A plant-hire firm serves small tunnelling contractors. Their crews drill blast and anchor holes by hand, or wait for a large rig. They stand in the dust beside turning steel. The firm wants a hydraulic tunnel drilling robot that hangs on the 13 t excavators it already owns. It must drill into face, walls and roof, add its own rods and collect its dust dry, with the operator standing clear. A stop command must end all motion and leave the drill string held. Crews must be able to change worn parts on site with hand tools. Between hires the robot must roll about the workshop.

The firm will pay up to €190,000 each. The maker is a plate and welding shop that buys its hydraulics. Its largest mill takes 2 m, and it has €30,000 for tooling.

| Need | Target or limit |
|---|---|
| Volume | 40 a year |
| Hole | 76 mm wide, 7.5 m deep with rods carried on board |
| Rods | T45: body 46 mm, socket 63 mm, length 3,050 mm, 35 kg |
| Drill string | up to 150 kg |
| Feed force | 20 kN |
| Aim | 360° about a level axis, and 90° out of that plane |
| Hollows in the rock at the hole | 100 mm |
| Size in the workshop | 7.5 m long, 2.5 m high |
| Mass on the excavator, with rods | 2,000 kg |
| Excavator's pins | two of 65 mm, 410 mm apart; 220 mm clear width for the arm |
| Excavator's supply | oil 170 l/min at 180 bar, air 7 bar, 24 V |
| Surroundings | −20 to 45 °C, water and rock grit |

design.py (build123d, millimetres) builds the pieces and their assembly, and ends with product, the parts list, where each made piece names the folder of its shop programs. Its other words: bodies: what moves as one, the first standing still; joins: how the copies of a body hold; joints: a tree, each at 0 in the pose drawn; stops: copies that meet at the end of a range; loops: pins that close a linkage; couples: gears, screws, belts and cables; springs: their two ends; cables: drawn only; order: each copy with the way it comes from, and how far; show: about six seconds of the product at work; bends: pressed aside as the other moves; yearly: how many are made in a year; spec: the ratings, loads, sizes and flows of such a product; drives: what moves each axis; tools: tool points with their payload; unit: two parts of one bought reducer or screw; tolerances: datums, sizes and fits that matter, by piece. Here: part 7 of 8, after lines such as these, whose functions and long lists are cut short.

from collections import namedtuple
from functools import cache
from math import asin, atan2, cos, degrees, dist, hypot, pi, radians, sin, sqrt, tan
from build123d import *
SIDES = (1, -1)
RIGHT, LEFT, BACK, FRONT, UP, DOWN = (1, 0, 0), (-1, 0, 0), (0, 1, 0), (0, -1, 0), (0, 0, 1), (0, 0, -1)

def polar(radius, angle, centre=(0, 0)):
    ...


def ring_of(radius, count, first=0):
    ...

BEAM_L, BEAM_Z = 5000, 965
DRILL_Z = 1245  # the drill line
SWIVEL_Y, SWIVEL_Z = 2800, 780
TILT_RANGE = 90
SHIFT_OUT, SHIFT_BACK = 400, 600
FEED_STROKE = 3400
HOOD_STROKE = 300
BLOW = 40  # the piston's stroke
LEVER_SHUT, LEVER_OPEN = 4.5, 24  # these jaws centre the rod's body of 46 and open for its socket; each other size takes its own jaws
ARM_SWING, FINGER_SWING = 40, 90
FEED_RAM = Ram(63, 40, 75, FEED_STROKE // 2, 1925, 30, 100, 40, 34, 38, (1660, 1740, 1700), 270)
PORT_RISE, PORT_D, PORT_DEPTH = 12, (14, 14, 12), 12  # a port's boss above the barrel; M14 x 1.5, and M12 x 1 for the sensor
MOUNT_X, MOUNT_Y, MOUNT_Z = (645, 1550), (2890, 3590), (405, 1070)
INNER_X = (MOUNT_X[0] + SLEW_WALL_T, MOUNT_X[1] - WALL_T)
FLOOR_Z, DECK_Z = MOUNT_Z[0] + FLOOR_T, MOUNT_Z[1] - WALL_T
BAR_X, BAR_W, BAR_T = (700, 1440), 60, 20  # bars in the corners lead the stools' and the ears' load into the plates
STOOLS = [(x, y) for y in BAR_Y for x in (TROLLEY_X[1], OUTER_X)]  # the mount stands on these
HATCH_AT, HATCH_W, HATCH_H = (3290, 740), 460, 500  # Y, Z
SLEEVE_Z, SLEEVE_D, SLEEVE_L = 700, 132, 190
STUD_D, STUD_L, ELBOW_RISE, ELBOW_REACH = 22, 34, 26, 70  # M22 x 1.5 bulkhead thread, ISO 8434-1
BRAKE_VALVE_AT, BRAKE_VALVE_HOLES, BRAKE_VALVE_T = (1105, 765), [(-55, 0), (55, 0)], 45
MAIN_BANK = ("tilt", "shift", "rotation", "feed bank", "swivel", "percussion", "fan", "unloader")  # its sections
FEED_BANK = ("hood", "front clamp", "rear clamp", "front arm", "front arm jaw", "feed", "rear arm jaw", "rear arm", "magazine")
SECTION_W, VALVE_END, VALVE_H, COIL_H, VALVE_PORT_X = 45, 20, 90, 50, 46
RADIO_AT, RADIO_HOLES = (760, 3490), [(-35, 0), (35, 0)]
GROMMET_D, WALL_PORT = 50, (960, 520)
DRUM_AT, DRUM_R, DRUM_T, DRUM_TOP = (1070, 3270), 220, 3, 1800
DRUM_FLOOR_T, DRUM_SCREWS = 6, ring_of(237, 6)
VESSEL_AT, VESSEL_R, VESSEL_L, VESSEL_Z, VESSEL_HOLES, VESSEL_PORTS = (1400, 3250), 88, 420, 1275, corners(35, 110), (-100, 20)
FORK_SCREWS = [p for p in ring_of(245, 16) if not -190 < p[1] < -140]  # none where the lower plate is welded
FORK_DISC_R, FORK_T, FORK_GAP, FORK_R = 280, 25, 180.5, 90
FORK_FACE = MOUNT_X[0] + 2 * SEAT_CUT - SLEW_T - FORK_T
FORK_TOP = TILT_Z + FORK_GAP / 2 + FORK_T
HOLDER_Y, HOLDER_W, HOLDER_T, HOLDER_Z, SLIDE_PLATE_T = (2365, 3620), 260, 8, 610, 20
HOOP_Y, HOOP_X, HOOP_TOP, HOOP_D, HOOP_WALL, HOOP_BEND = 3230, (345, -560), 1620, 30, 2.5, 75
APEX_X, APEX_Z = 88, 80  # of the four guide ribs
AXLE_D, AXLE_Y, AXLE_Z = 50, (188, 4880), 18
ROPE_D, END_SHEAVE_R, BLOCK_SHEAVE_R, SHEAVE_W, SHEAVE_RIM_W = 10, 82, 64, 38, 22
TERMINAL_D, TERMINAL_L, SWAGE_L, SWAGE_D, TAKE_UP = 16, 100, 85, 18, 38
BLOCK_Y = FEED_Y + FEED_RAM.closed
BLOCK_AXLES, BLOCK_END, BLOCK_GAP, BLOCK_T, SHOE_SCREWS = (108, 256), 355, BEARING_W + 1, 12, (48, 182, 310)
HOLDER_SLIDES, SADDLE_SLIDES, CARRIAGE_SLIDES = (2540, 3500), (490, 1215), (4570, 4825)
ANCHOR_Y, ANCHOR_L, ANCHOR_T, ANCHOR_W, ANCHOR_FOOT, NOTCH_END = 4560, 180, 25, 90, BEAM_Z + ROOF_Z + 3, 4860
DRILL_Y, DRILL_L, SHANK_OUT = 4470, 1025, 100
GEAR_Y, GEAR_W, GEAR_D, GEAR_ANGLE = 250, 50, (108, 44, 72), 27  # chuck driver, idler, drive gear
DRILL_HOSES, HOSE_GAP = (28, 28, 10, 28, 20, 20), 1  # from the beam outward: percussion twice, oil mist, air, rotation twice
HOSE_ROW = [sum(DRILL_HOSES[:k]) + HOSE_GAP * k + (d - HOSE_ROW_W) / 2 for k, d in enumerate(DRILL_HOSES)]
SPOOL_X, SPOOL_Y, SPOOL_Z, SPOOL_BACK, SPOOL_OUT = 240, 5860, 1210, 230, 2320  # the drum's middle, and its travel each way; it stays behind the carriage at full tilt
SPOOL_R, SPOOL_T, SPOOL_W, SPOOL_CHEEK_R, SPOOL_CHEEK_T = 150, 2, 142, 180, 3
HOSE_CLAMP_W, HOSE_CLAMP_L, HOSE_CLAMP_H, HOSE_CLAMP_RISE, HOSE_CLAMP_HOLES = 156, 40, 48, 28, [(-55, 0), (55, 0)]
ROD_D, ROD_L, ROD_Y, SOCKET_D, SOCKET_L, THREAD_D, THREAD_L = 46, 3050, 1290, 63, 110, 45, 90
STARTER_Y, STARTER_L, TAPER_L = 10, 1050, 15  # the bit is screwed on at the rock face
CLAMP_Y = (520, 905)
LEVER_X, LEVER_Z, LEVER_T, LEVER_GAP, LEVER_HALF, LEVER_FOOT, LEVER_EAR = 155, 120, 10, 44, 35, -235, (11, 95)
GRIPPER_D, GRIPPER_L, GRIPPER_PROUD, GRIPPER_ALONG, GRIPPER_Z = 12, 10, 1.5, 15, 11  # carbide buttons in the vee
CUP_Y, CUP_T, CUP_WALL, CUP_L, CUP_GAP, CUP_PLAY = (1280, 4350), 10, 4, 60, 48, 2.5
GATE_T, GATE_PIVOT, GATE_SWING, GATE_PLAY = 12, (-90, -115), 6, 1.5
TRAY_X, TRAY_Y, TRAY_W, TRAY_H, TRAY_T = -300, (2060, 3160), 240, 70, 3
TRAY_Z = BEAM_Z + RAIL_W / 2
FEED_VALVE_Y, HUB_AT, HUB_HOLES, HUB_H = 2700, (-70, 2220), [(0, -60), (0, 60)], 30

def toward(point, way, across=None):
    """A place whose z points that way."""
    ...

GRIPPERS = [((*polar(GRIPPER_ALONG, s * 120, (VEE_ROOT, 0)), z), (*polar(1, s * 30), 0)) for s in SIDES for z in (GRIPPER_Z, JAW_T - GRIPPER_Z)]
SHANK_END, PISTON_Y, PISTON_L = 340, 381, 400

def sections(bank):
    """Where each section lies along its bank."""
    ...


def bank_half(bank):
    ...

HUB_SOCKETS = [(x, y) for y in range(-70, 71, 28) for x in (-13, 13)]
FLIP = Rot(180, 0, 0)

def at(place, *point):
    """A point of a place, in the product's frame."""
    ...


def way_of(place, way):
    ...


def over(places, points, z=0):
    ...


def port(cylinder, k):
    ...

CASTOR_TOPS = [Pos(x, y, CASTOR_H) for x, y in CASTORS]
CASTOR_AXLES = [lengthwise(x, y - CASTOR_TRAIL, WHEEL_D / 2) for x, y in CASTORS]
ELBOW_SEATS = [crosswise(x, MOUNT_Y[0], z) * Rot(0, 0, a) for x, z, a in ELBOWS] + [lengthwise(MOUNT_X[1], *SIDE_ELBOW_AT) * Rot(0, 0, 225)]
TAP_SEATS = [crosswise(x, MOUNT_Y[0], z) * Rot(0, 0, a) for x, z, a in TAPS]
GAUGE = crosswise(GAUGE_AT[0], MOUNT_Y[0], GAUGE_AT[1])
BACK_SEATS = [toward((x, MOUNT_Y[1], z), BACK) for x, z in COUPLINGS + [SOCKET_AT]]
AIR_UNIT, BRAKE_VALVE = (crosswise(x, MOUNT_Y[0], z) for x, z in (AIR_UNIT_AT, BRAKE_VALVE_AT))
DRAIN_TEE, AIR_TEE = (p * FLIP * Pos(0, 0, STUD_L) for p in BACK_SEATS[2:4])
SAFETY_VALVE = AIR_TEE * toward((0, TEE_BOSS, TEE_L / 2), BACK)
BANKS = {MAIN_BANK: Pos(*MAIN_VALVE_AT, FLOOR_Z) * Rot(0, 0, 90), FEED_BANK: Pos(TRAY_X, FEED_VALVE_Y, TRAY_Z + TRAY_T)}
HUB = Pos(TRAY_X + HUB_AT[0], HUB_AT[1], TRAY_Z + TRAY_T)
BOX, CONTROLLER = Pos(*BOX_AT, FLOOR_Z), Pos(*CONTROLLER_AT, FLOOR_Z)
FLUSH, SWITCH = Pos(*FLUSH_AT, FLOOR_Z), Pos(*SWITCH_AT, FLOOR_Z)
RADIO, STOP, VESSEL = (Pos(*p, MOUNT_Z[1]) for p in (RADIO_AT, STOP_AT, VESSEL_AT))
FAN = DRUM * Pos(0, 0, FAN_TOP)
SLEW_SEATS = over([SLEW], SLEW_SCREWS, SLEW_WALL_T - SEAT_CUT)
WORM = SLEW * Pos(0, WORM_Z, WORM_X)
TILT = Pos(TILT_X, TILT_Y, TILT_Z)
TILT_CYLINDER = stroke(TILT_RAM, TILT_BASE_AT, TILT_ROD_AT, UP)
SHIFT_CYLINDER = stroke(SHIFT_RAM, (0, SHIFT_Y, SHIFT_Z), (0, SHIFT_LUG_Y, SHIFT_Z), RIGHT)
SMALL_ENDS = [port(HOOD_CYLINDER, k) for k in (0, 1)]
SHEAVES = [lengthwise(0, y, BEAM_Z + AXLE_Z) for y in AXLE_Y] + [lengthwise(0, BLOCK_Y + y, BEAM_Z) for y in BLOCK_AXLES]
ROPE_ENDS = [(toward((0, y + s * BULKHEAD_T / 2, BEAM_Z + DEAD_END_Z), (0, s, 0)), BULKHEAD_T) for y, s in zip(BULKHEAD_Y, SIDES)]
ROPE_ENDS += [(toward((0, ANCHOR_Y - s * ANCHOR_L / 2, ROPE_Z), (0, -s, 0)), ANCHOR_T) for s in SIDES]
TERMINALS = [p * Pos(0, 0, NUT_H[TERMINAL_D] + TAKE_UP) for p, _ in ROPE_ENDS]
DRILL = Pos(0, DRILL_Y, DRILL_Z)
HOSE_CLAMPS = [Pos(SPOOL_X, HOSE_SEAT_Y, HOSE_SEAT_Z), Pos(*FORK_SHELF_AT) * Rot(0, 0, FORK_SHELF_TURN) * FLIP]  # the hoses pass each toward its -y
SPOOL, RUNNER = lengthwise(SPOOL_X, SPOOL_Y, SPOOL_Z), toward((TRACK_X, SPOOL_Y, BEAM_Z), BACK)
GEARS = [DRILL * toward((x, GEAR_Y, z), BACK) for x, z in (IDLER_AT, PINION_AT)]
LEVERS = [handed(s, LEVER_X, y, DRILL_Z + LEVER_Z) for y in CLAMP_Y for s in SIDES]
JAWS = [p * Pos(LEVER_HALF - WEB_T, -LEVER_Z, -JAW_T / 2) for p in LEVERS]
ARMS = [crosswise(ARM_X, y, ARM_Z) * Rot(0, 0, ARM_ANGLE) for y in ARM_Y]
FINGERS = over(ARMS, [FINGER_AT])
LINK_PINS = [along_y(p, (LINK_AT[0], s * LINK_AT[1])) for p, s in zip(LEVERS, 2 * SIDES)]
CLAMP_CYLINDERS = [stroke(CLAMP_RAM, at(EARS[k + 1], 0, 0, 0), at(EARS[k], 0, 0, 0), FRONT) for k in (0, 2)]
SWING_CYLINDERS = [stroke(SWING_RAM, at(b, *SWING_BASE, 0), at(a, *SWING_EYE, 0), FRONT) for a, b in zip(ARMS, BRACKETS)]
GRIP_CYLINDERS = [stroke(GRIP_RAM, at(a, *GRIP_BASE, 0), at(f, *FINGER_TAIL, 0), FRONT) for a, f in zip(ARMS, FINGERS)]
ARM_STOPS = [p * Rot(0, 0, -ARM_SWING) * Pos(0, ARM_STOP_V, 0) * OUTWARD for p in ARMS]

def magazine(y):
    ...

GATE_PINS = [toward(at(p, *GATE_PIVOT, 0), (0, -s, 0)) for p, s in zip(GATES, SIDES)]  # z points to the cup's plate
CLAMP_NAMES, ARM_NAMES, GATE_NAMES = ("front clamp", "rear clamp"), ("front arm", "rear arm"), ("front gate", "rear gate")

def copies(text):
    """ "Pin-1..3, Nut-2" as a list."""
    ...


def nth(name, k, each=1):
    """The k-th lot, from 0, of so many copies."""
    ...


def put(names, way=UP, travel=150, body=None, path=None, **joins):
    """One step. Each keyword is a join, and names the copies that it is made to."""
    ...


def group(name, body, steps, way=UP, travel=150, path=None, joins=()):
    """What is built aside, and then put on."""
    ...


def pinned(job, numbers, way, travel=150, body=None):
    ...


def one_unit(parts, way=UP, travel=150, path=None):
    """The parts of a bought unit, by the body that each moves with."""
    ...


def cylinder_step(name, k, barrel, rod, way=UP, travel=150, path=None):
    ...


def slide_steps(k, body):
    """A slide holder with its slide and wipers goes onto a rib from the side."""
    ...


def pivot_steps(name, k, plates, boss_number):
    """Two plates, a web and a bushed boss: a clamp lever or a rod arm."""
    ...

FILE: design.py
def jaw_steps(k):
    steps = put(f"Clamp jaw-{k + 1}")
    for n, (_, way) in enumerate(GRIPPERS):
        steps += put(f"Gripper-{4 * k + n + 1}", way_of(JAWS[2 + k], tuple(-Vector(way))), 50, press=f"Clamp jaw-{k + 1}")
    return steps


def lever_steps(k):
    inward, outward = way_of(LEVERS[k], LEFT), way_of(LEVERS[k], RIGHT)
    jaw = put(f"Guide jaw-{k + 1}", inward, 100) if k < 2 else group(f"jaw {k - 1}", None, jaw_steps(k - 2), inward, 100)
    return (pivot_steps("Lever", k, "Lever plate", k + 1) + jaw + put(nth("Jaw bolt", k, 2), outward, 50)
            + put(f"Jaw set screw-{k + 1}", FRONT, 20) + put(f"Jaw set screw-{k + 5}", BACK, 20)
            + put(f"Lever stop nut-{k + 1}", outward, 30) + put(f"Lever stop screw-{k + 1}", outward, 110))


def clamp_steps(c, name, body):
    near, far = 2 * c, 2 * c + 1
    steps = put(f"Cross link-{c + 1}", body=f"{name} link")
    for k, side, way in ((near, "near", RIGHT), (far, "far", LEFT)):
        lever = f"{name} {side} lever"
        steps += group(lever, lever, lever_steps(k) + put(f"Boss screw-{k + 1}", way, 30), way, 200) + put(nth("Pin spacer", k, 2), way_of(LEVERS[k], (-1, 0.5 if k == near else 0, 0)), 60, lever)
        steps += pinned("Link pin", k + 1, FRONT, 90, lever)
    steps += cylinder_step("Clamp", c + 1, f"{name} barrel", f"{name} rod")
    steps += pinned("Eye pin", near + 1, FRONT, 90, f"{name} near lever") + pinned("Eye pin", far + 1, FRONT, 90, f"{name} far lever")
    return (group(f"{name} levers", body, steps, UP, 420) + pinned("Lever pivot pin", f"{near + 1}..{far + 1}", BACK, 115, body)
            + put(f"Clamp guard-{c + 1}", UP, 250, body) + put(nth("Guard bolt", 2 * c, 2), FRONT, 25, body) + put(nth("Guard bolt", 2 * c + 1, 2), BACK, 25, body))


def arm_steps(k, name):
    n, u, v = k + 1, way_of(ARMS[k], RIGHT), way_of(ARMS[k], BACK)
    bracket = (put(f"Arm foot plate-{n}") + put(nth("Arm bracket plate", k, 2), LEFT, weld=f"Arm foot plate-{n}")
               + put(f"Arm bracket tie-{n}, Arm stop block-{n}", DOWN, weld=nth("Arm bracket plate", k, 2))
               + put(f"Arm stop nut-{n}", way_of(ARM_STOPS[k], UP), 60) + put(f"Arm stop screw-{n}", way_of(ARM_STOPS[k], UP), 80))
    finger = put(f"Hinged jaw-{n}") + cylinder_step("Grip", n, f"{name} grip barrel", f"{name} grip rod", u) + pinned("Jaw tail pin", n, FRONT, 60)
    arm = (pivot_steps("Arm", k, "Arm plate", 5 + k) + put(f"Arm stop pad-{n}", u, weld=nth("Arm plate", k, 2))
           + put(f"Fixed jaw-{n}", v) + put(nth("Fixed jaw bolt", k, 2), FRONT, 100) + put(nth("Fixed jaw nut", k, 2), BACK, 30)
           + group(f"{name} finger", f"{name} jaw", finger, path=[list(way_of(ARMS[k], move)) for move in ((6, 40, 0), (150, 0, 0))]) + put(nth("Pin spacer", 4 + k, 2), v)
           + pinned("Link pin", 5 + k, FRONT, 90) + pinned("Link pin", 7 + k, FRONT, 90))
    steps = (bracket + group(f"{name} plates", name, arm, v, 400) + pinned("Arm pivot pin", n, FRONT, 120)
             + cylinder_step("Swing", n, f"{name} swing barrel", f"{name} swing rod", way_of(SWING_CYLINDERS[k].barrel, BACK), 300)
             + pinned("Swing base pin", n, FRONT, 120) + pinned("Eye pin", 5 + k, FRONT, 90, name))
    return group(name, "beam", steps, LEFT, 700) + put(nth("Foot plate bolt", k, 4), LEFT, 40, "beam")


def through_hatch(place, way, lift):
    """Off its seat in the mount, across to the hatch's middle, and out."""
    free = place.position + Vector(way) * lift
    return [[lift * v for v in way], [0, round(HATCH_AT[0] - free.Y), round(HATCH_AT[1] - free.Z)], [round(MOUNT_X[1] - free.X) + 150, 0, 0]]


def inside(name, places, way, lift, first=1, **joins):
    return [s for k, p in enumerate(places) for s in put(f"{name}-{first + k}", path=through_hatch(p, way, lift), **joins)]


def sidestep(names, lift, way):
    """Up or down off its seat, then out to the side."""
    return put(names, path=[[0, 0, lift], [400 * v for v in way]])


TROLLEY = (put("Trolley end rail-1") + put("Trolley side rail-1..2", weld="Trolley end rail-1") + put("Trolley end rail-2", weld="Trolley side rail-1..2")
           + put("Trolley cross rail-1..2", weld="Trolley side rail-1..2") + put("Trolley outrigger-1..2", weld="Trolley side rail-2")
           + put("Trolley outer rail-1", weld="Trolley outrigger-1..2") + put("Trolley post rail-1", weld="Trolley end rail-1, Trolley cross rail-1")
           + put("Trolley post cap-2", weld="Trolley post rail-1") + put("Trolley post-1", weld="Trolley post cap-2")
           + put("Trolley post cap-1", weld="Trolley post-1") + put("Trolley brace-1", weld="Trolley side rail-1")
           + put("Trolley flag-1", weld="Trolley side rail-2") + [s for k, rail in enumerate(2 * ["Trolley side rail-2", "Trolley outer rail-1"]) for s in put(f"Trolley stool-{k + 1}", weld=rail)]
           + [s for k in range(4) for s in put(f"Castor pad-{k + 1}", DOWN, weld=f"Trolley side rail-{k % 2 + 1}, Trolley end rail-{k // 2 + 1}")]
           + [s for k in (1, 2, 3, 4) for s in one_unit({"base": f"Castor plate-{k}", f"castor {k}": f"Castor fork-{k}", f"wheel {k}": f"Castor wheel-{k}, Castor tyre-{k}"}, DOWN)]
           + [s for k in range(16) for s in sidestep(f"Castor bolt-{k + 1}", -21, (SIDES[k % 2], 0, 0))])

ELECTRIC_BOX = (put("Electric box-1") + put("Stop board-1") + put("Board screw-1..4", UP, 70) + put("Cable gland-1..3", BACK, 30) + put("Cable gland-4..7", FRONT, 30)
                + put("Electric box lid-1") + put("Box lid screw-1..4", UP, 30))

MOUNT = (put("Hatch wall-1") + put("Hatch nut-1..6", LEFT, 30, weld="Hatch wall-1") + put("Mount floor-1", LEFT, weld="Hatch wall-1") + put("Slew wall-1", LEFT, weld="Mount floor-1")
         + put("Valve wall-1", FRONT, weld="Mount floor-1, Slew wall-1, Hatch wall-1") + put("Mount back wall-1", BACK, weld="Mount floor-1, Slew wall-1, Hatch wall-1")
         + put("Mount bar-1", UP, 700, weld="Mount floor-1, Valve wall-1") + put("Mount bar-2", UP, 700, weld="Mount floor-1, Mount back wall-1") + put("Mount bar-3", weld="Mount back wall-1")
         + put("Mount deck-1", weld="Slew wall-1, Valve wall-1, Mount back wall-1, Hatch wall-1, Mount bar-3") + put("Slew gusset-1..2", FRONT, 300, weld="Slew wall-1, Valve wall-1")
         + put("Mount skid-1..2", DOWN, weld="Mount floor-1") + put("Carrier ear-1..2", BACK, 200, weld="Mount back wall-1")
         + [s for k, way in enumerate((RIGHT, LEFT)) for s in put(nth("Ear boss", k, 2), way, weld=f"Carrier ear-{k + 1}")
            + put(nth("Ear gusset", k, 2), BACK, weld=f"Carrier ear-{k + 1}, Mount back wall-1")]
         + put("Pin stop-6", RIGHT, weld="Ear boss-1") + put("Pin stop-7", RIGHT, weld="Ear boss-2")
         + inside("Drum nut", over([Pos(*DRUM_AT, DECK_Z)], DRUM_SCREWS), DOWN, 40, weld="Mount deck-1")
         + put("Portal leg-1..2", weld="Mount deck-1") + put("Portal top-1", weld="Portal leg-1..2") + put("Portal cap-1", FRONT, weld="Portal top-1") + put("Portal cap-2", BACK, weld="Portal top-1")
         + put("Mount sill-1, Mount ledge-1", FRONT, weld="Valve wall-1") + put("Mount jamb-1, Ledge gusset-1", FRONT, weld="Valve wall-1, Mount ledge-1") + pinned("Carrier pin", "1..2", RIGHT, 350)
         + one_unit({"base": "Slew housing-1, Slew motor-1, Slew encoder-1", "fork": "Slew ring-1", "worm": "Slew worm-1"}, LEFT, 200)
         + put("Slew housing bolt-5..16", RIGHT, 60) + inside("Slew housing bolt", SLEW_SEATS[:4], RIGHT, 90) + inside("Slew housing bolt", SLEW_SEATS[16:], RIGHT, 90, 17)
         + put("Large hose end-1..2", DOWN, 30) + put("Hose sleeve-1", RIGHT, 60, snap="Slew wall-1")
         + put("Bulkhead elbow-1..11", FRONT, 60) + put("Bulkhead elbow-12", RIGHT, 60) + put("Ball valve-1..2, Ball valve lever-1..2", FRONT, 60)
         + put("Gauge case-1, Gauge dial-1", FRONT, 60) + put("Pressure coupling-1, Return coupling-1, Drain coupling-1, Air coupling-1, Supply socket-1", BACK, 60)
         + inside("Bulkhead nut", ELBOW_SEATS[:-1], BACK, 55) + inside("Bulkhead nut", TAP_SEATS + [GAUGE], BACK, 55, 13)
         + inside("Bulkhead nut", ELBOW_SEATS[-1:], LEFT, 45, 12) + inside("Bulkhead nut", BACK_SEATS[2::2], FRONT, 55, 16)
         + inside("Coupling nut", BACK_SEATS[:2], FRONT, 55) + inside("Air coupling nut", BACK_SEATS[3:4], FRONT, 55)
         + inside("Air tee", [AIR_TEE], FRONT, 30) + inside("Drain tee", [DRAIN_TEE], FRONT, 30) + inside("Air safety valve", [SAFETY_VALVE], UP, 70)
         + put("Air unit-1, Air unit knob-1", FRONT) + put("Swivel brake valve-1", FRONT) + put("Wall unit bolt-1..2", BACK, 30)
         + inside("Wall unit bolt", over([BRAKE_VALVE], BRAKE_VALVE_HOLES), BACK, 40, 3)
         + put("Main valve bank-1, Main valve coils-1", path=through_hatch(BANKS[MAIN_BANK], UP, 60)) + put("Valve bank bolt-1..4", DOWN, 30)
         + group("electric box", "base", ELECTRIC_BOX, path=through_hatch(BOX, UP, 60)) + put("Controller-1", path=through_hatch(CONTROLLER, UP, 90))
         + inside("Flushing valve", [FLUSH], UP, 60) + inside("Trolley switch", [SWITCH], UP, 60) + put("Floor bolt-1..8", DOWN, 30)
         + put("Radio receiver-1") + inside("Receiver bolt", over([RADIO], RADIO_HOLES), DOWN, 40) + put("Grommet-1..3", UP, 30, snap="Mount deck-1") + put("Grommet-4", FRONT, 30, snap="Valve wall-1")
         + one_unit({"base": "Stop button body-1", "stop button": "Stop button head-1"}) + inside("Stop button nut", [STOP], DOWN, 40) + inside("Stop button contacts", [STOP], DOWN, 40))

FILTER_KEEPER = put("Blow ring-1") + put("Blow ring cap-1", UP, 30, weld="Blow ring-1") + put("Filter keeper-1", DOWN, weld="Blow ring-1")
DRUM_STEPS = (put("Drum panel-1") + put("Panel nut-1..4", BACK, weld="Drum panel-1") + put("Drum shell-1", BACK, 200, weld="Drum panel-1")
              + put("Panel lug-1..2", UP, 200, weld="Drum shell-1") + put("Panel lug-3..4", UP, 200, weld="Drum shell-1")
              + put("Panel washer-1..4", FRONT, 30) + put("Panel bolt-1..4", FRONT, 50) + put("Drum band-1", DOWN, 360, weld="Drum shell-1")
              + put("Drum strap-1..2, Drum rib-1..2", DOWN, 360, weld="Drum shell-1") + put("Drum floor-1", DOWN, weld="Drum shell-1, Drum rib-1..2")
              + put("Drum hopper-1", DOWN, weld="Drum floor-1") + put("Drum chute-1", DOWN, weld="Drum hopper-1") + put("Drum baffle-1", UP, 620, weld="Drum shell-1")
              + put("Tube plate-1", weld="Drum shell-1") + put("Drum ring-1", weld="Drum shell-1") + put("Drum spout-1", BACK, weld="Drum shell-1") + put("Blow pipe-1", RIGHT, weld="Drum shell-1")
              + put("Filter cartridge-1..6", UP, 700) + group("filter keeper", "base", FILTER_KEEPER) + put("Keeper bolt-1")
              + put("Hose cuff-2", BACK, 60, press="Drum spout-1") + put("Cuff band-2", BACK, 100, clamp="Hose cuff-2")
              + put("Pulse valve-1", RIGHT, 40) + put("Filter regulator-1, Fan valve block-1", FRONT) + put("Panel screw-1..4", FRONT, 30))
FAN_DRIVE = (put("Fan motor plate-1") + one_unit({"base": "Fan motor-1", "fan": "Fan motor shaft-1"}) + put("Fan motor bolt-1..2", UP, 40)
             + put("Impeller-1", DOWN, 200, "fan") + put("Impeller bolt-1", DOWN, 150, "fan"))
FAN_STEPS = (put("Drum lid-1") + put("Fan neck-1", weld="Drum lid-1") + put("Fan floor-1", weld="Fan neck-1") + put("Fan rim-1", weld="Fan floor-1") + put("Fan lug-1", weld="Fan floor-1, Fan rim-1")
             + put("Driver tube-1..6", weld="Fan floor-1") + put("Fan top-1", weld="Fan rim-1") + group("fan drive", "base", FAN_DRIVE) + put("Motor plate bolt-1..6", UP, 40))
DUST_COLLECTOR = (group("drum", "base", DRUM_STEPS, UP, 1200) + sidestep("Drum bolt-1..3", 35, BACK) + sidestep("Drum bolt-4", 35, FRONT) + sidestep("Drum bolt-5..6", 120, FRONT)
                  + put("Dump valve-1", DOWN, 60, press="Drum chute-1") + put("Dump valve band-1", DOWN, 180, clamp="Dump valve-1") + put("Air vessel-1", RIGHT, 300)
                  + inside("Vessel bolt", over([VESSEL], VESSEL_HOLES), DOWN, 40) + group("fan", "base", FAN_STEPS) + put("Drum lid screw-1..6", UP, 180)
                  + put("Hatch cover-1", RIGHT) + put("Hatch bolt-1..6", RIGHT, 30))

FORK = (put("Fork disc-1") + put("Fork plate-1", LEFT, weld="Fork disc-1") + put("Fork boss-1", DOWN, weld="Fork plate-1") + put("Fork boss-2", DOWN)
        + put("Fork plate-2", DOWN, weld="Fork disc-1, Fork boss-2") + put("Fork gusset-1", weld="Fork disc-1, Fork plate-1") + put("Pin stop-1..2", weld="Fork plate-1")
        + put("Fork shelf-1", LEFT, weld="Fork disc-1") + put("Hose clamp-2", LEFT) + put("Hose clamp bolt-3..4", UP, 40))
HOLDER = (put("Holder bottom-1") + put("Shift cheek-1..2", weld="Holder bottom-1") + put("Pin stop-4", LEFT, weld="Shift cheek-2")
          + put("Holder side-1..2", weld="Holder bottom-1") + put("Holder front-1, Holder web-1..4", UP, 250, weld="Holder bottom-1, Holder side-1..2")
          + put("Knuckle band-1", RIGHT, weld="Holder side-1")
          + put("Knuckle plate-1..2", RIGHT, 250, weld="Holder side-1, Knuckle band-1") + put("Tilt lug-1..2, Short hoop arm-1", RIGHT, weld="Holder side-1")
          + put("Pin stop-3", weld="Tilt lug-1") + put("Long hoop arm-1", LEFT, weld="Holder side-2")
          + put("Hose eye-4", RIGHT, weld="Holder side-1") + put("Eye grommet-4", RIGHT, 30, snap="Hose eye-4")
          + put("Holder top-1", weld="Holder side-1..2, Holder front-1, Holder web-1..4, Shift cheek-1..2")
          + put("Tilt bush-1", UP, 60, press="Knuckle plate-1") + put("Tilt bush-2", DOWN, 60, press="Knuckle plate-2")
          + cylinder_step("Shift", 1, "holder", "beam", BACK, 1000) + pinned("Shift base pin", 1, LEFT, 300)
          + cylinder_step("Tilt", 1, "tilt barrel", "tilt rod", RIGHT) + pinned("Tilt base pin", 1, UP))


def sheave_steps(k, name):
    wheel, outer = f"{name}-{k % 2 + 1}", f"Sheave bearing outer ring-{k + 1}"
    return one_unit({f"sheave {k + 1}": outer, ("beam", "block")[k // 2]: f"Sheave bearing inner ring-{k + 1}"}) + put(wheel, RIGHT, 50, press=outer)


def terminal_steps(k, body):
    out, terminal = way_of(ROPE_ENDS[k][0], UP), copies("Dead end terminal-1..2, Rope terminal-1..2")[k]
    return put(f"Rope nut-{2 * k + 1}", out, 40, body) + put(terminal, out, TERMINAL_L - TAKE_UP + 2, body) + put(f"Rope nut-{2 * k + 2}", [-v for v in out], 30, body)


SHEAVE_BLOCK = (put("Block plate-1") + put("Block tie-1", LEFT, weld="Block plate-1") + put("Block plate-2", LEFT, weld="Block tie-1")
                + [s for k in (2, 3) for s in group(f"sheave {k + 1}", f"sheave {k + 1}", sheave_steps(k, "Block sheave"))] + put("Block axle-1..2", RIGHT, 80))
FEED_DRIVE = (put("Bulkhead-1") + terminal_steps(0, "beam") + cylinder_step("Feed", 1, "beam", "block", FRONT, 200)
              + group("sheave block", "block", SHEAVE_BLOCK, BACK) + put("Block pin-1", RIGHT, 80, "block")
              + put("Block shoe-1", RIGHT, 60, "block") + put("Block shoe-2", LEFT, 60, "block")
              + put("Shoe washer-1..3", RIGHT, 60, "block") + put("Shoe washer-4..6", LEFT, 60, "block")
              + put("Shoe screw-1..3", RIGHT, 60, "block") + put("Shoe screw-4..6", LEFT, 60, "block"))
REAR_CLAMP = (put("Clamp shelf-1") + put("Clamp leg-1..2", DOWN, weld="Clamp shelf-1") + put("Arch plate-1, Clamp cheek-3..4", weld="Clamp shelf-1")
              + put("Cheek stay-3..4", UP, 320, weld="Clamp shelf-1, Arch plate-1, Clamp cheek-3")
              + put("Cheek tie-3..4", UP, 320, weld="Clamp shelf-1, Clamp cheek-3..4") + put("Clamp column-1", RIGHT, weld="Clamp leg-1, Arch plate-1")
              + put("Clamp column-2", LEFT, weld="Clamp leg-2, Arch plate-1") + put("Column foot-1", RIGHT, weld="Clamp leg-1, Clamp column-1")
              + put("Column foot-2", LEFT, weld="Clamp leg-2, Clamp column-2") + put("Buffer-1..2", BACK, 30) + clamp_steps(1, "rear clamp", "beam"))
COLLAR = (put("Collar flange-1") + put("Collar-1", FRONT, weld="Collar flange-1") + put("Collar cradle-1", DOWN, weld="Collar-1")
          + put("Collar foot-1", DOWN, weld="Collar flange-1, Collar cradle-1") + put("Collar stub-1", LEFT, weld="Collar-1"))
FRONT_CLAMP = (put("Clamp base-1") + put("Seal plate-1, Clamp cheek-1..2", weld="Clamp base-1") + put("Seal plate return-1..2", weld="Clamp base-1, Seal plate-1")
               + put("Cheek stay-1..2", UP, 320, weld="Clamp base-1, Seal plate-1, Clamp cheek-1")
               + put("Cheek tie-1..2", UP, 320, weld="Clamp base-1, Clamp cheek-1..2") + put("Rod seal-1", FRONT, 40) + group("collar", "saddle", COLLAR, FRONT, 250)
               + put("Seal bolt-1..4", BACK, 200) + clamp_steps(0, "front clamp", "saddle"))
SADDLE = (put("Saddle top-1") + put("Near skirt-1, Far skirt-1", DOWN, weld="Saddle top-1") + put("Saddle rib-1..2", RIGHT, weld="Saddle top-1, Near skirt-1")
          + put("Saddle rib-3..4", LEFT, weld="Saddle top-1, Far skirt-1") + put("Skirt ledge-1", DOWN, weld="Near skirt-1") + put("Skirt ledge-2", DOWN, weld="Far skirt-1"))
SLED = put("Hanger plate-1") + put("Hood rod lug-1..2", RIGHT, weld="Hanger plate-1") + put("Saddle sled-1") + put("Hanger bolt-1..6", UP, 50)
HOOD_LUG = put("Lug pad-1") + put("Hood lug shelf-1", DOWN, weld="Lug pad-1") + put("Hood base lug-1..2", DOWN, weld="Hood lug shelf-1")
SHIFT_LUG = put("Lug pad-2") + put("Shift lug-1..2", DOWN, weld="Lug pad-2") + put("Pin stop-5", RIGHT, weld="Shift lug-1")
CARRIAGE = (put("Carriage plate-1") + put("Rope anchor-1..2, Hose post-1", weld="Carriage plate-1") + put("Hose seat-1", weld="Hose post-1")
            + terminal_steps(2, "carriage") + terminal_steps(3, "carriage") + put("Shear dowel-5..6", UP, 50, press="Carriage plate-1")
            + one_unit({"carriage": "Rock drill body-1, Rock drill motor-1, Rock drill accumulator-1..3, Rock drill tie bolt-1..4", "shank": "Rock drill shank-1",
                        "idler": "Rock drill idler-1", "drive gear": "Rock drill drive gear-1", "piston": "Rock drill piston-1"})
            + sidestep("Drill bolt-1, Drill bolt-3, Drill bolt-5", 46, RIGHT) + sidestep("Drill bolt-2, Drill bolt-4, Drill bolt-6", 46, LEFT))
TAIL = (put("Tail plate-1") + put("Tail boom-1", BACK, weld="Tail plate-1") + put("Track bracket-2", RIGHT, weld="Tail boom-1")
        + put("Reel shelf-1", weld="Tail boom-1, Track bracket-2"))
HOSE_DRUM = (put("Hose drum cheek-1") + put("Hose drum hub-1, Hose drum shell-1", LEFT, weld="Hose drum cheek-1") + put("Hose drum cheek-2", LEFT, weld="Hose drum hub-1, Hose drum shell-1")
             + put("Pivot bush-13", RIGHT, 40, press="Hose drum hub-1") + put("Pivot bush-14", LEFT, 40, press="Hose drum hub-1"))
RUNNER_STEPS = (put("Runner sleeve-1") + put("Runner post-1", RIGHT, weld="Runner sleeve-1") + put("Runner boss-1", LEFT, weld="Runner post-1")
                + put("Runner bush-1", FRONT, 40) + put("Runner bush-2", BACK, 40) + put("Runner screw-1..2", UP, 30) + put("Runner screw-3..4", DOWN, 30)
                + put("Reel rope eye-1", LEFT, 30) + put("Rope eye bolt-1", LEFT, 30)
                + group("hose drum", "hose drum", HOSE_DRUM, RIGHT) + pinned("Hose drum pin", 1, RIGHT, 220))
TRACK = (put("Drum track-1") + put("Track plug-1", FRONT, 40, weld="Drum track-1") + put("Track plug-2", BACK, 40, weld="Drum track-1")
         + group("runner", "runner", RUNNER_STEPS, BACK, 500))
HOSE_TAKE_UP = (group("track foot", "beam", put("Track foot-1") + put("Track bracket-1", RIGHT, weld="Track foot-1"), RIGHT) + put("Foot plate bolt-25..28", RIGHT, 40, "beam")
                + group("track", "beam", TRACK, RIGHT, 300) + put("Track bolt-1..2", FRONT, 40, "beam") + put("Track bolt-3..4", BACK, 40, "beam")
                + put("Spring reel-1", body="beam") + put("Track bolt-5..8", DOWN, 40, "beam"))
TRAY = (put("Hose tray-1") + put("Bearer-3..4", DOWN, weld="Hose tray-1") + put("Foot plate-3", RIGHT, weld="Bearer-3") + put("Foot plate-4", RIGHT, weld="Bearer-4")
        + put("Hose eye-2", DOWN, weld="Bearer-3") + put("Hose eye-3", DOWN, weld="Bearer-4")
        + put("Eye grommet-2", FRONT, 30, snap="Hose eye-2") + put("Eye grommet-3", FRONT, 30, snap="Hose eye-3")
        + put("Feed valve bank-1, Feed valve coils-1") + put("Valve bank bolt-5..8", DOWN, 30) + put("Sensor hub-1") + put("Hub bolt-1..2", DOWN, 30))
MAGAZINE = (put("Magazine shaft-1") + put("Shaft journal-1", FRONT, weld="Magazine shaft-1") + put("Star wheel-1", FRONT, 800, weld="Magazine shaft-1")
            + put("Star wheel-2", BACK, 300, weld="Magazine shaft-1")
            + put("Drill rod-2..3", BACK, ROD_L))


def cup_steps(k, end):
    n, plate, inward, outward = k + 1, f"{end} cup plate-1", (BACK, FRONT)[k], (FRONT, BACK)[k]
    return (put(f"Foot plate-{n}") + put(f"Bearer-{n}", LEFT, weld=f"Foot plate-{n}") + put(plate, weld=f"Bearer-{n}") + put(nth("Cup rib", k, 2), weld=f"Bearer-{n}, {plate}")
            + put(f"{end} cup ring-1, Gate boss-{n}, Spring seat-{n}", inward, weld=plate) + put(f"Rod gate-{n}", inward, body=GATE_NAMES[k])
            + pinned("Eye pin", 7 + k, outward, 90) + put(f"Gate spring-{n}", inward, 60))


FEED = (put("Feed beam-1") + put("Wear strip-1..4", FRONT, BEAM_L / 2 + 10) + put("Wear strip-5..8", BACK, BEAM_L / 2 + 10)
        + group("feed drive", "beam", FEED_DRIVE, FRONT, 2800) + group("rear bulkhead", "beam", put("Bulkhead-2") + terminal_steps(1, "beam"), BACK, 550)
        + put("Bulkhead bolt-1..4", RIGHT, 50) + put("Bulkhead bolt-5..8", LEFT, 50)
        + put("Feed pin bush-1", RIGHT, 40) + put("Feed pin bush-2", LEFT, 40)
        + pinned("Feed base pin", 1, LEFT, 170) + put("Long hose end-1..2, Sensor plug-2", LEFT, 60)
        + [s for k in (0, 1) for s in group(f"sheave {k + 1}", f"sheave {k + 1}", sheave_steps(k, "End sheave"), UP, 220) + put(nth("Sheave spacer", k, 2), (FRONT, BACK)[k], 250)]
        + put("End axle-1..2", LEFT, 170) + put("Axle keeper-1..2", path=[[0, 0, -8], [-60, 0, 0]]) + put("Axle keeper bolt-1..4", LEFT, 40)
        + put("Sheave cover-1..2, Hand hole cover-1..2") + put("Roof cover screw-1..16", UP, 40)
        + group("nose", "beam", put("Nose plate-1") + put("Nose boss-1..4", FRONT, weld="Nose plate-1") + put("Foot-1", FRONT, 40), FRONT) + put("Nose bolt-1..4", FRONT, 90)
        + group("tail", "beam", TAIL, BACK) + put("Tail bolt-1..4", BACK, 60) + put("Buffer-3..4", FRONT, 30)
        + group("hood lug", "beam", HOOD_LUG, DOWN) + group("shift lug", "beam", SHIFT_LUG, DOWN)
        + put("Shear dowel-1..2", DOWN, 50, press="Lug pad-1") + put("Shear dowel-3..4", DOWN, 50, press="Lug pad-2")
        + put("Pad bolt-1..16", DOWN, 50) + put("Inclinometer-1", RIGHT) + put("Inclinometer screw-1..2", RIGHT, 30)
        + put("Leg packer-1", RIGHT) + put("Leg packer-2", LEFT) + group("rear clamp", "beam", REAR_CLAMP, UP, 220)
        + put("Leg shim-1..2", BACK, 350) + put("Clamp leg bolt-1..6", RIGHT, 70) + put("Clamp leg bolt-7..12", LEFT, 70)
        + put("Leg dowel-1..2", RIGHT, 60, press="Clamp leg-1, Leg packer-1") + put("Leg dowel-3..4", LEFT, 60, press="Clamp leg-2, Leg packer-2")
        + group("sled", "saddle", SLED, path=[[0, -200, 0], [0, 0, -200]]) + [s for k in range(4, 8) for s in slide_steps(k, "saddle")]
        + group("saddle", "saddle", SADDLE, path=[[0, -290, 0], [0, 0, 400]]) + put("Ledge bolt-1..8", DOWN, 40, "saddle")
        + put("Skirt bolt-1..3", RIGHT, 40, "saddle") + put("Skirt bolt-4..6", LEFT, 40, "saddle")
        + group("front clamp", "saddle", FRONT_CLAMP) + put("Clamp base bolt-1..4, Collar bolt-1, Collar bolt-3..4", UP, 50, "saddle")
        + put("Collar bolt-2", body="saddle", path=[[0, 0, 45], [-200, 0, 0]])
        + put("Dust hood-1", FRONT, 100, "saddle", press="Collar-1") + put("Hood band-1", FRONT, 200, "saddle", clamp="Dust hood-1")
        + put("Hose cuff-1", LEFT, 60, "saddle", press="Collar stub-1") + put("Cuff band-1", LEFT, 100, "saddle", clamp="Hose cuff-1")
        + cylinder_step("Hood", 1, "beam", "saddle", path=[[0, 0, -62], [200, 0, 0]]) + pinned("Hood pin", 1, RIGHT, 80) + pinned("Hood pin", 2, RIGHT, 80, "saddle")
        + put("Small hose end-1..2, Sensor plug-1", way_of(SMALL_ENDS[0], UP), 25) + put("Starter rod-1", BACK, 1100, "starter rod")
        + group("carriage", "carriage", CARRIAGE) + [s for k in range(8, 12) for s in slide_steps(k, "carriage")]
        + put("Hose clamp-1", RIGHT, body="carriage") + put("Hose clamp bolt-1..2", DOWN, 40, "carriage")
        + group("tray", "beam", TRAY, LEFT) + put("Foot plate bolt-17..24", LEFT, 40) + arm_steps(0, "front arm") + arm_steps(1, "rear arm")
        + group("magazine", "magazine", MAGAZINE, (-0.6, 0, 0.8), 400)
        + group("front cup", "beam", cup_steps(0, "Front") + put("Hose eye-1", FRONT, weld="Bearer-1") + put("Eye grommet-1", FRONT, 30, snap="Hose eye-1")
                + put("Journal bush-1", BACK, 80, press="Front cup plate-1"), path=[[0, -90, 0], [-400, 0, 0]])
        + put("Foot plate bolt-9..12", LEFT, 40) + put("Journal circlip-1", FRONT, 30, "magazine") + put("Drill rod-1", BACK, ROD_L, "rod")
        + group("rear cup", "beam", cup_steps(1, "Rear"), path=[[0, 60, 0], [-400, 0, 0]]) + put("Foot plate bolt-13..16", LEFT, 40)
        + one_unit({"beam": "Index actuator-1", "magazine": "Index actuator shaft-1"}, BACK) + put("Actuator screw-1..4", BACK, 40)
        + put("Cross bolt-1", LEFT, 60, "magazine") + put("Cross nut-1", body="magazine", path=[[20, 0, 0], [0, 0, -700]]))

# The mount overhangs the trolley's wheels. It gets its fork and holder while it is bolted to the bench, and the dust collector only once the feed is on.
HEAD = (MOUNT + group("fork", "fork", FORK, LEFT, 300) + put(f"Slew ring bolt-1..{len(FORK_SCREWS)}", LEFT, 70, "fork")
        + group("holder", "holder", HOLDER, LEFT, 400) + put("Shim ring-1..2", FRONT, 200, "fork")
        + pinned("Tilt pin", 1, UP, 260, "fork") + put("Grease nipple-1", UP, 20, "fork") + put("Grease nipple-2", DOWN, 20, "fork")
        + pinned("Tilt rod pin", 1, UP, 260, "fork"))
ORDER = (TROLLEY + group("mount", "base", HEAD) + inside("Stool bolt", [Pos(x, y, FLOOR_Z + BAR_T) for x, y in STOOLS], UP, 55)
         + group("feed", "beam", FEED, UP, 800) + [s for k in range(4) for s in slide_steps(k, "holder")] + pinned("Shift rod pin", 1, RIGHT, 90, "beam")
         + HOSE_TAKE_UP + group("hoop", "holder", put("Hose hoop-1") + put("Hoop brace-1, Hose guide-1", FRONT, weld="Hose hoop-1"), UP, 900)
         + put("Hoop bolt-1..2", FRONT, 90, "holder") + put("Hoop nut-1..2", BACK, 30, "holder") + DUST_COLLECTOR)


# ================================================================ joints
def joint(name, kind, on, moves, place, axis, limits=None, **more):
    return {"name": name, "type": kind, "on": on, "moves": moves, "at": list(place), "axis": list(axis), **({"range": list(limits)} if limits else {}), **more}


def origin(place):
    return at(place, 0, 0, 0)


def cylinder_joints(name, cylinder, on):
    """The barrel swings on its base pin and the rod slides in it."""
    return [joint(f"{name} barrel", "hinge", on, f"{name} barrel", origin(cylinder.barrel), way_of(cylinder.barrel, UP)),
            joint(f"{name} rod", "slide", f"{name} barrel", f"{name} rod", origin(cylinder.rod), way_of(cylinder.barrel, RIGHT),
                  (-cylinder.out, cylinder.ram.stroke - cylinder.out))]


def loop(first, second, place):
    return {"between": [first, second], "at": list(origin(place)), "axis": list(way_of(place, UP))}


# The feed goes so far until the shank is in the new rod, and so much further until that is in the starter rod.
ON_SHANK, COUPLED = DRILL_Y - SHANK_OUT + THREAD_L - ROD_Y - ROD_L, ROD_Y + THREAD_L - STARTER_Y - STARTER_L
DRILLED = ROD_L - THREAD_L  # then the new rod's socket stands behind the rear clamp
AT_CLAMP = ROD_Y + ROD_L - SOCKET_L - TAPER_L + 2 * GRIPPER_PROUD - CLAMP_Y[1] - LEVER_GAP / 2
ROD_OUT, STRING_TURNS = ROD_Y + ROD_L + HOOD_STROKE, 6  # the rods that follow push the first on, out of the hood
OPEN_CLAMPS, OPEN_JAWS = {name: LEVER_OPEN for name in CLAMP_NAMES}, {f"{name} jaw": FINGER_SWING for name in ARM_NAMES}
JOINTS = [
    # On the carrier the swivel has its whole range up to 25 degrees of tilt. At more tilt the controller keeps it from -60 to 30 degrees,
    # by its encoder and the tilt's stroke sensor, so that the feed clears mount and dust collector. On the trolley it meets the frame at 15 degrees.
    joint("swivel", "hinge", "base", "fork", (FORK_FACE + FORK_T, SWIVEL_Y, SWIVEL_Z), LEFT, (-180, 180)),
    joint("worm", "hinge", "base", "worm", origin(WORM), BACK),
    joint("tilt", "hinge", "fork", "holder", origin(TILT), UP, (0, TILT_RANGE)),
    *cylinder_joints("tilt", TILT_CYLINDER, "holder"),
    joint("shift", "slide", "holder", "beam", (0, sum(HOLDER_SLIDES) / 2, BEAM_Z - APEX_Z), FRONT, (-SHIFT_BACK, SHIFT_OUT)),
    # The controller stops the feed at 150 until the sensors show the rear arm at the store, and at 2400 until the front arm is there too.
    joint("feed", "slide", "beam", "carriage", (0, ANCHOR_Y, BEAM_Z + APEX_Z), FRONT, (0, FEED_STROKE)),
    joint("sheave block", "slide", "beam", "block", (0, BLOCK_Y, BEAM_Z), BACK, (0, FEED_RAM.stroke)),
    *[joint(f"sheave {k + 1}", "hinge", "beam" if k < 2 else "block", f"sheave {k + 1}", origin(p), RIGHT) for k, p in enumerate(SHEAVES)],
    joint("runner", "slide", "beam", "runner", origin(RUNNER), FRONT, (-SPOOL_BACK, SPOOL_OUT)),
    joint("hose drum", "hinge", "runner", "hose drum", origin(SPOOL), RIGHT),
    joint("rotation", "hinge", "carriage", "shank", at(DRILL, 0, GEAR_Y, 0), BACK),
    joint("idler", "hinge", "carriage", "idler", origin(GEARS[0]), BACK),
    joint("drive gear", "hinge", "carriage", "drive gear", origin(GEARS[1]), BACK),
    joint("percussion", "slide", "carriage", "piston", at(DRILL, 0, PISTON_Y, 0), FRONT, (0, BLOW)),
    joint("hood", "slide", "beam", "saddle", (0, sum(SADDLE_SLIDES) / 2, BEAM_Z - APEX_Z), FRONT, (0, HOOD_STROKE)),
    # It holds two rods, and the arms a third. It turns only while the sensors show both arms at the store, empty and open:
    # one slot on lays the next rod in their jaws, and one slot back stores a rod. No rod passes the cups' gaps.
    joint("magazine", "hinge", "beam", "magazine", origin(magazine(CUP_Y[0])), BACK, (-120, 180), after=OPEN_JAWS),
    # Both arms swing the rod about their pivots onto the drill line and go home; it runs from the parked shank to the shut rear clamp.
    joint("rod", "turn-slide", "beam", "rod", origin(ARMS[0]), FRONT, range={"slide": [-ON_SHANK, AT_CLAMP], "turn": [-ARM_SWING, 0]},
          after={"rod.turn": -ARM_SWING, **OPEN_JAWS, **dict.fromkeys(GATE_NAMES, GATE_SWING), "front clamp": LEVER_OPEN, "starter rod.slide": ROD_OUT},
          holds_by=["Hinged jaw-1", "Drill rod-1"]),
    joint("starter rod", "turn-slide", "beam", "starter rod", (0, CLAMP_Y[1], DRILL_Z), FRONT, range={"slide": [0, ROD_OUT], "turn": [-360 * STRING_TURNS, 0]},
          comes_out=True, after=OPEN_CLAMPS, holds_by=["Gripper-1", "Starter rod-1"]),
    *[joint(name, "hinge", "beam", name, origin(p), BACK, (0, GATE_SWING)) for name, p in zip(GATE_NAMES, GATE_PINS)],
    joint("fan", "hinge", "base", "fan", origin(FAN), DOWN),
    joint("stop button", "slide", "base", "stop button", origin(STOP), DOWN, (0, 5), holds_by=["Stop button body-1", "Stop button head-1"]),
    *[joint(f"castor {k + 1}", "hinge", "base", f"castor {k + 1}", origin(p), UP) for k, p in enumerate(CASTOR_TOPS)],
    *[joint(f"wheel {k + 1}", "hinge", f"castor {k + 1}", f"wheel {k + 1}", origin(p), RIGHT) for k, p in enumerate(CASTOR_AXLES)],
]
LOOPS = [loop("tilt rod", "fork", TILT_CYLINDER.rod)]
for c, (name, frame) in enumerate(zip(CLAMP_NAMES, ("saddle", "beam"))):
    JOINTS += [joint(name, "hinge", frame, f"{name} near lever", origin(LEVERS[2 * c]), FRONT, ((0, -LEVER_SHUT)[c], LEVER_OPEN), after={"starter rod.slide": ROD_OUT}),
               joint(f"{name} far lever", "hinge", frame, f"{name} far lever", origin(LEVERS[2 * c + 1]), BACK),
               joint(f"{name} link", "hinge", f"{name} near lever", f"{name} link", origin(LINK_PINS[2 * c]), FRONT),
               *cylinder_joints(name, CLAMP_CYLINDERS[c], f"{name} far lever")]
    LOOPS += [loop(f"{name} link", f"{name} far lever", LINK_PINS[2 * c + 1]), loop(f"{name} rod", f"{name} near lever", CLAMP_CYLINDERS[c].rod)]
for k, name in enumerate(ARM_NAMES):
    JOINTS += [joint(name, "hinge", "beam", name, origin(ARMS[k]), BACK, (0, ARM_SWING)),
               joint(f"{name} jaw", "hinge", name, f"{name} jaw", origin(FINGERS[k]), BACK, (0, FINGER_SWING)),
               *cylinder_joints(f"{name} swing", SWING_CYLINDERS[k], "beam"), *cylinder_joints(f"{name} grip", GRIP_CYLINDERS[k], name)]
    LOOPS += [loop(f"{name} swing rod", name, SWING_CYLINDERS[k].rod), loop(f"{name} grip rod", f"{name} jaw", GRIP_CYLINDERS[k].rod)]


def drive(name, by, rated, peak, speed, brake=True):
    return {"joint": name, "by": copies(by), "rated": rated, "peak": peak, "speed": speed, "brake": brake}


def pushed_by(name, k=1):
    return f"{name} cylinder barrel-{k}, {name} cylinder rod-{k}"


# The swivel's motor gives 600 N m at 180 bar, and its self-locking worm passes on a third: 18 kN m, against 14.1 that weight and payload ask at worst.
# Cylinders at 180 bar and the shortest lever: rated pulls, peak pushes. The hood's are at the 25 bar of its relief valves.
# The feed's are both forward, where its relief valve opens at 130 bar; it pulls back with 16.7 kN.
DRIVES = [
    drive("swivel", "Slew motor-1, Slew worm-1", 18000, 22500, 12), drive("tilt", pushed_by("Tilt"), 19500, 24500, 8),
    drive("shift", pushed_by("Shift"), 40000, 69000, 130), drive("feed", pushed_by("Feed"), 20000, 20200, 850), drive("hood", pushed_by("Hood"), 3100, 4900, 150),
    drive("rotation", "Rock drill motor-1, Rock drill drive gear-1", 578, 760, 900, False), drive("percussion", "Rock drill body-1, Rock drill piston-1", 7000, 30000, 8500, False),
    drive("magazine", "Index actuator-1, Index actuator shaft-1", 200, 250, 30), drive("fan", "Fan motor-1, Fan motor shaft-1", 9, 11, 36000),
    *[drive(name, pushed_by("Clamp", k + 1), 6800, 10000, 30) for k, name in enumerate(CLAMP_NAMES)],
    *[drive(name, pushed_by("Swing", k + 1), 2300, 3800, 15) for k, name in enumerate(ARM_NAMES)],
    *[drive(f"{name} jaw", pushed_by("Grip", k + 1), 210, 350, 90) for k, name in enumerate(ARM_NAMES)],
]


# ================================================================ ropes, hoses and cables
def line(d, *points, finish="black rubber"):
    """Points are (body, place) or (body, place, way); without a way the line runs smoothly through."""
    through = []
    for k, (body, place, *way) in enumerate(points):
        heading = Vector(way[0]) if way else (Vector(place) - Vector(points[k - 1][1])).normalized() + (Vector(points[k + 1][1]) - Vector(place)).normalized()
        through.append([body, [round(v, 1) for v in place], [round(v, 3) for v in heading.normalized()]])
    return {"d": d, "finish": finish, "through": through}


def out_of(body, place, length=0):
    return body, at(place, 0, 0, length), way_of(place, UP)


def into(body, place, length=0):
    return body, at(place, 0, 0, length), way_of(place, DOWN)


def on(body, *places):
    return [(body, *p) if len(p) == 2 else (body, p) for p in places]


def rope(side):
    """From the carriage over an end sheave and round the block to a bulkhead."""
    def wrap(body, centre, radius, first):
        return [(body, (0, *polar(radius, a, centre)), (0, *polar(side, a + 90))) for a in range(first, first + 181 * side, 45 * side)]

    k = (1 - side) // 2
    return line(ROPE_D, out_of("carriage", TERMINALS[2 + k], SWAGE_L), *wrap("beam", (AXLE_Y[k], BEAM_Z + AXLE_Z), END_SHEAVE_R, 90),
                *wrap("block", (BLOCK_Y + BLOCK_AXLES[k], BEAM_Z), BLOCK_SHEAVE_R, 270), into("beam", TERMINALS[k], SWAGE_L), finish="steel")


def bank_port(bank, section, side):
    return BANKS[bank] * Pos(side * VALVE_PORT_X, sections(bank)[section], VALVE_H + PORT_RISE)


def bank_end(bank, x, end, z=55):
    return BANKS[bank] * toward((x, end * bank_half(bank), z), (0, end, 0))


def coil_plug(bank, x, end):
    return BANKS[bank] * toward((x, end * (bank_half(bank) - VALVE_END), VALVE_H + 4), (0, end, 0))


def hub_socket(k):
    return HUB * Pos(*HUB_SOCKETS[k], HUB_H)

def mouth(seat):
    return seat * toward((ELBOW_REACH, 0, ELBOW_RISE), RIGHT)


def stud_end(seat):
    return seat * FLIP * Pos(0, 0, STUD_L)


# Ten hoses in a ring; in it flushing air, oil mist and four cables.
SLEEVE_LANES = ring_of(42, 10, 270) + [(12, 0), (-14, -16), (-14, 16), (-21, 5), (-21, -4), (-11, 0)]
DRILL_LANES = (9, 6, 11, 10, 4, 3)  # those of DRILL_HOSES
# The others leave the fork in a row under the clamp: first the four to the feed, then the three to the shift cylinder and the three to the tilt cylinder.
FORK_LANES = {7: -60, 5: -36, 12: -20, 13: -12, 8: 0, 15: 12, 2: 24, 0: 41, 14: 55, 1: 69}
ROW_X, ROW_Z = FORK_FACE - 70, FORK_TOP + 38
TILT_LANES, SHIFT_LANES = (0, 1, 14), (8, 2, 15)  # by the cylinder's ports
# Their slack lies in bights, which the tilt and the shift draw out
TILT_BIGHT_X, TILT_BIGHT_Y, TILT_BIGHT_Z, TILT_BIGHT_R = 385, 3110, 640, 60  # it hangs between the tilt cylinder and the slew drive
BAND_X, BIGHT_Z, BIGHT_R, SHIFT_BIGHT_Y, FEED_BIGHT_Y = 190, 540, 95, 3130, 3325  # these lie on edge under the holder


def through_clamp(body, place, k):
    return on(body, *[(at(place, HOSE_ROW[k], s * HOSE_CLAMP_L / 2, HOSE_CLAMP_RISE), way_of(place, FRONT)) for s in SIDES])


def through_slew(lane):
    """The bundle lies loose in the sleeve and winds up over 480, while each hose turns in its live swivel on the valve wall."""
    dy, dz = SLEEVE_LANES[lane]
    in_sleeve = on("base", *[((x, SWIVEL_Y + dy, SLEEVE_Z + dz), LEFT) for x in (INNER_X[0] + SLEEVE_L, MOUNT_X[0])])
    if lane in DRILL_LANES:
        return in_sleeve + through_clamp("fork", HOSE_CLAMPS[1], DRILL_LANES.index(lane))
    return in_sleeve + [("fork", (ROW_X, SWIVEL_Y + FORK_LANES[lane], ROW_Z), LEFT)]


def from_wall(seat, lane):
    """From a fitting on the valve wall into the sleeve, and through the slew drive."""
    (x, _, z), (dy, dz) = origin(mouth(seat)), SLEEVE_LANES[lane]
    clear = Vector(at(mouth(seat), 0, 0, 55)) + Vector(FRONT) * 22
    return [out_of("base", mouth(seat)), ("base", tuple(clear)), ("base", ((x + 860) / 2, SWIVEL_Y + dy - 15, (z + SLEEVE_Z + dz) / 2 - 20)), *through_slew(lane)]


def through_wall(lane):
    """A cable leaves the mount by the valve wall's grommet, and joins the hoses."""
    x, z = polar(10, 90 * lane, WALL_PORT)
    return [*on("base", ((x, MOUNT_Y[0] + 20, z), FRONT), ((x, MOUNT_Y[0] - 10, z), FRONT), (x, SWIVEL_Y, z + 90)), *through_slew(lane)]


def to_tilt_cylinder(k):
    """Over the fork plate's edge, down into a bight and up to a port of the cylinder."""
    lane_y, end = FORK_LANES[TILT_LANES[k]], port(TILT_CYLINDER, k)
    r, (x, y, z) = TILT_BIGHT_R + max(FORK_LANES.values()) - lane_y, origin(end)
    bight = [((TILT_BIGHT_X, *polar(r, a, (TILT_BIGHT_Y, TILT_BIGHT_Z))), (0, *polar(1, a + 90))) for a in (180, 270, 360)]
    return [*on("fork", ((ROW_X - r, SWIVEL_Y + lane_y + r, ROW_Z), BACK), *bight), ("tilt barrel", (x + 65, y + 25, z + 75), (-1, -0.4, 0)), into("tilt barrel", end)]


def under_holder(lane, bight_y):
    """Over the tilt cylinder, down the holder's side, and rearward under the holder into a bight."""
    y, z = SWIVEL_Y + FORK_LANES[lane], BIGHT_Z + FORK_LANES[lane]
    bight = [((*polar(BIGHT_R, a, (BAND_X - BIGHT_R, bight_y)), z), (*polar(1, a + 90), 0)) for a in (0, 90, 180)]
    return [("fork", (BAND_X + BIGHT_R, y, FORK_TOP + 30), LEFT),
            *on("holder", ((BAND_X, y, FORK_TOP + 30 - BIGHT_R), DOWN), ((BAND_X, y, BIGHT_Z + BIGHT_R), DOWN), ((BAND_X, SWIVEL_Y + BIGHT_R, z), BACK), *bight)]


def to_shift_cylinder(k):
    """Up through the window in the holder's bottom."""
    lane, end = SHIFT_LANES[k], port(SHIFT_CYLINDER, k)
    return [*under_holder(lane, SHIFT_BIGHT_Y), ("holder", (0, origin(end)[1] + 150, BIGHT_Z + FORK_LANES[lane]), FRONT), into("holder", end)]


def to_tray(lane, x, z=55):
    """Forward under the beam's far side, and up to the tray's front end."""
    return [*under_holder(lane, FEED_BIGHT_Y), ("holder", (TRAY_X + x, 2480, 560), FRONT), ("beam", (TRAY_X + x, 1985, 900), UP),
            ("beam", (TRAY_X + x, TRAY_Y[0] + 10, TRAY_Z + TRAY_T + z), BACK)]


def to_drill(k):
    """From the fork's clamp through the hoop's guide, round the drum and through the carriage's clamp."""
    x, r = SPOOL_X + HOSE_ROW[k], SPOOL_R + DRILL_HOSES[k] / 2
    wrap = [((x, *polar(r, a, (SPOOL_Y, SPOOL_Z))), (0, *polar(1, a + 90))) for a in range(-90, 91, 45)]
    return [("holder", (x, HOOP_Y, SPOOL_Z - r), BACK), *on("runner", *wrap), *through_clamp("carriage", HOSE_CLAMPS[0], k)]


# The hub's sockets.
SENSED = ("hood", "front clamp", "rear clamp", "front arm", "front arm jaw", "inclinometer", "feed", "controller", "rear arm", "rear arm jaw", "magazine", "feed bank")
CROSSING_Y = HOLDER_Y[0] - SHIFT_BACK  # the holder comes so far forward: lines cross under the beam only ahead of it


def from_tray(section, k, lane, way):
    """A hose out of the feed's valve bank (k is 0 or 1) or a lead out of the sensor hub (2), and along the tray."""
    start = bank_port(FEED_BANK, section, SIDES[k]) if k < 2 else hub_socket(SENSED.index(section))
    x, y = TRAY_X + (85, -85, -55)[k] + (6, -6, -6)[k] * (lane % 4), origin(start)[1]
    rise = (1165 if k < 2 else 1100) + 8 * lane
    arch, end = (x, y + way * 70, rise), (x, TRAY_Y[way > 0] - way * 10, 1085 + 12 * lane)
    return [out_of("beam", start), *on("beam", *[(p, (0, way, 0)) for p in [arch] + [end] * (dist(arch, end) > 40)])]


def low_lane(lane, k, *stations, way=-1):
    return on("beam", *[((-175 - 42 * lane - (14, -14, 0)[k], y, 885), (0, way, 0)) for y in stations])
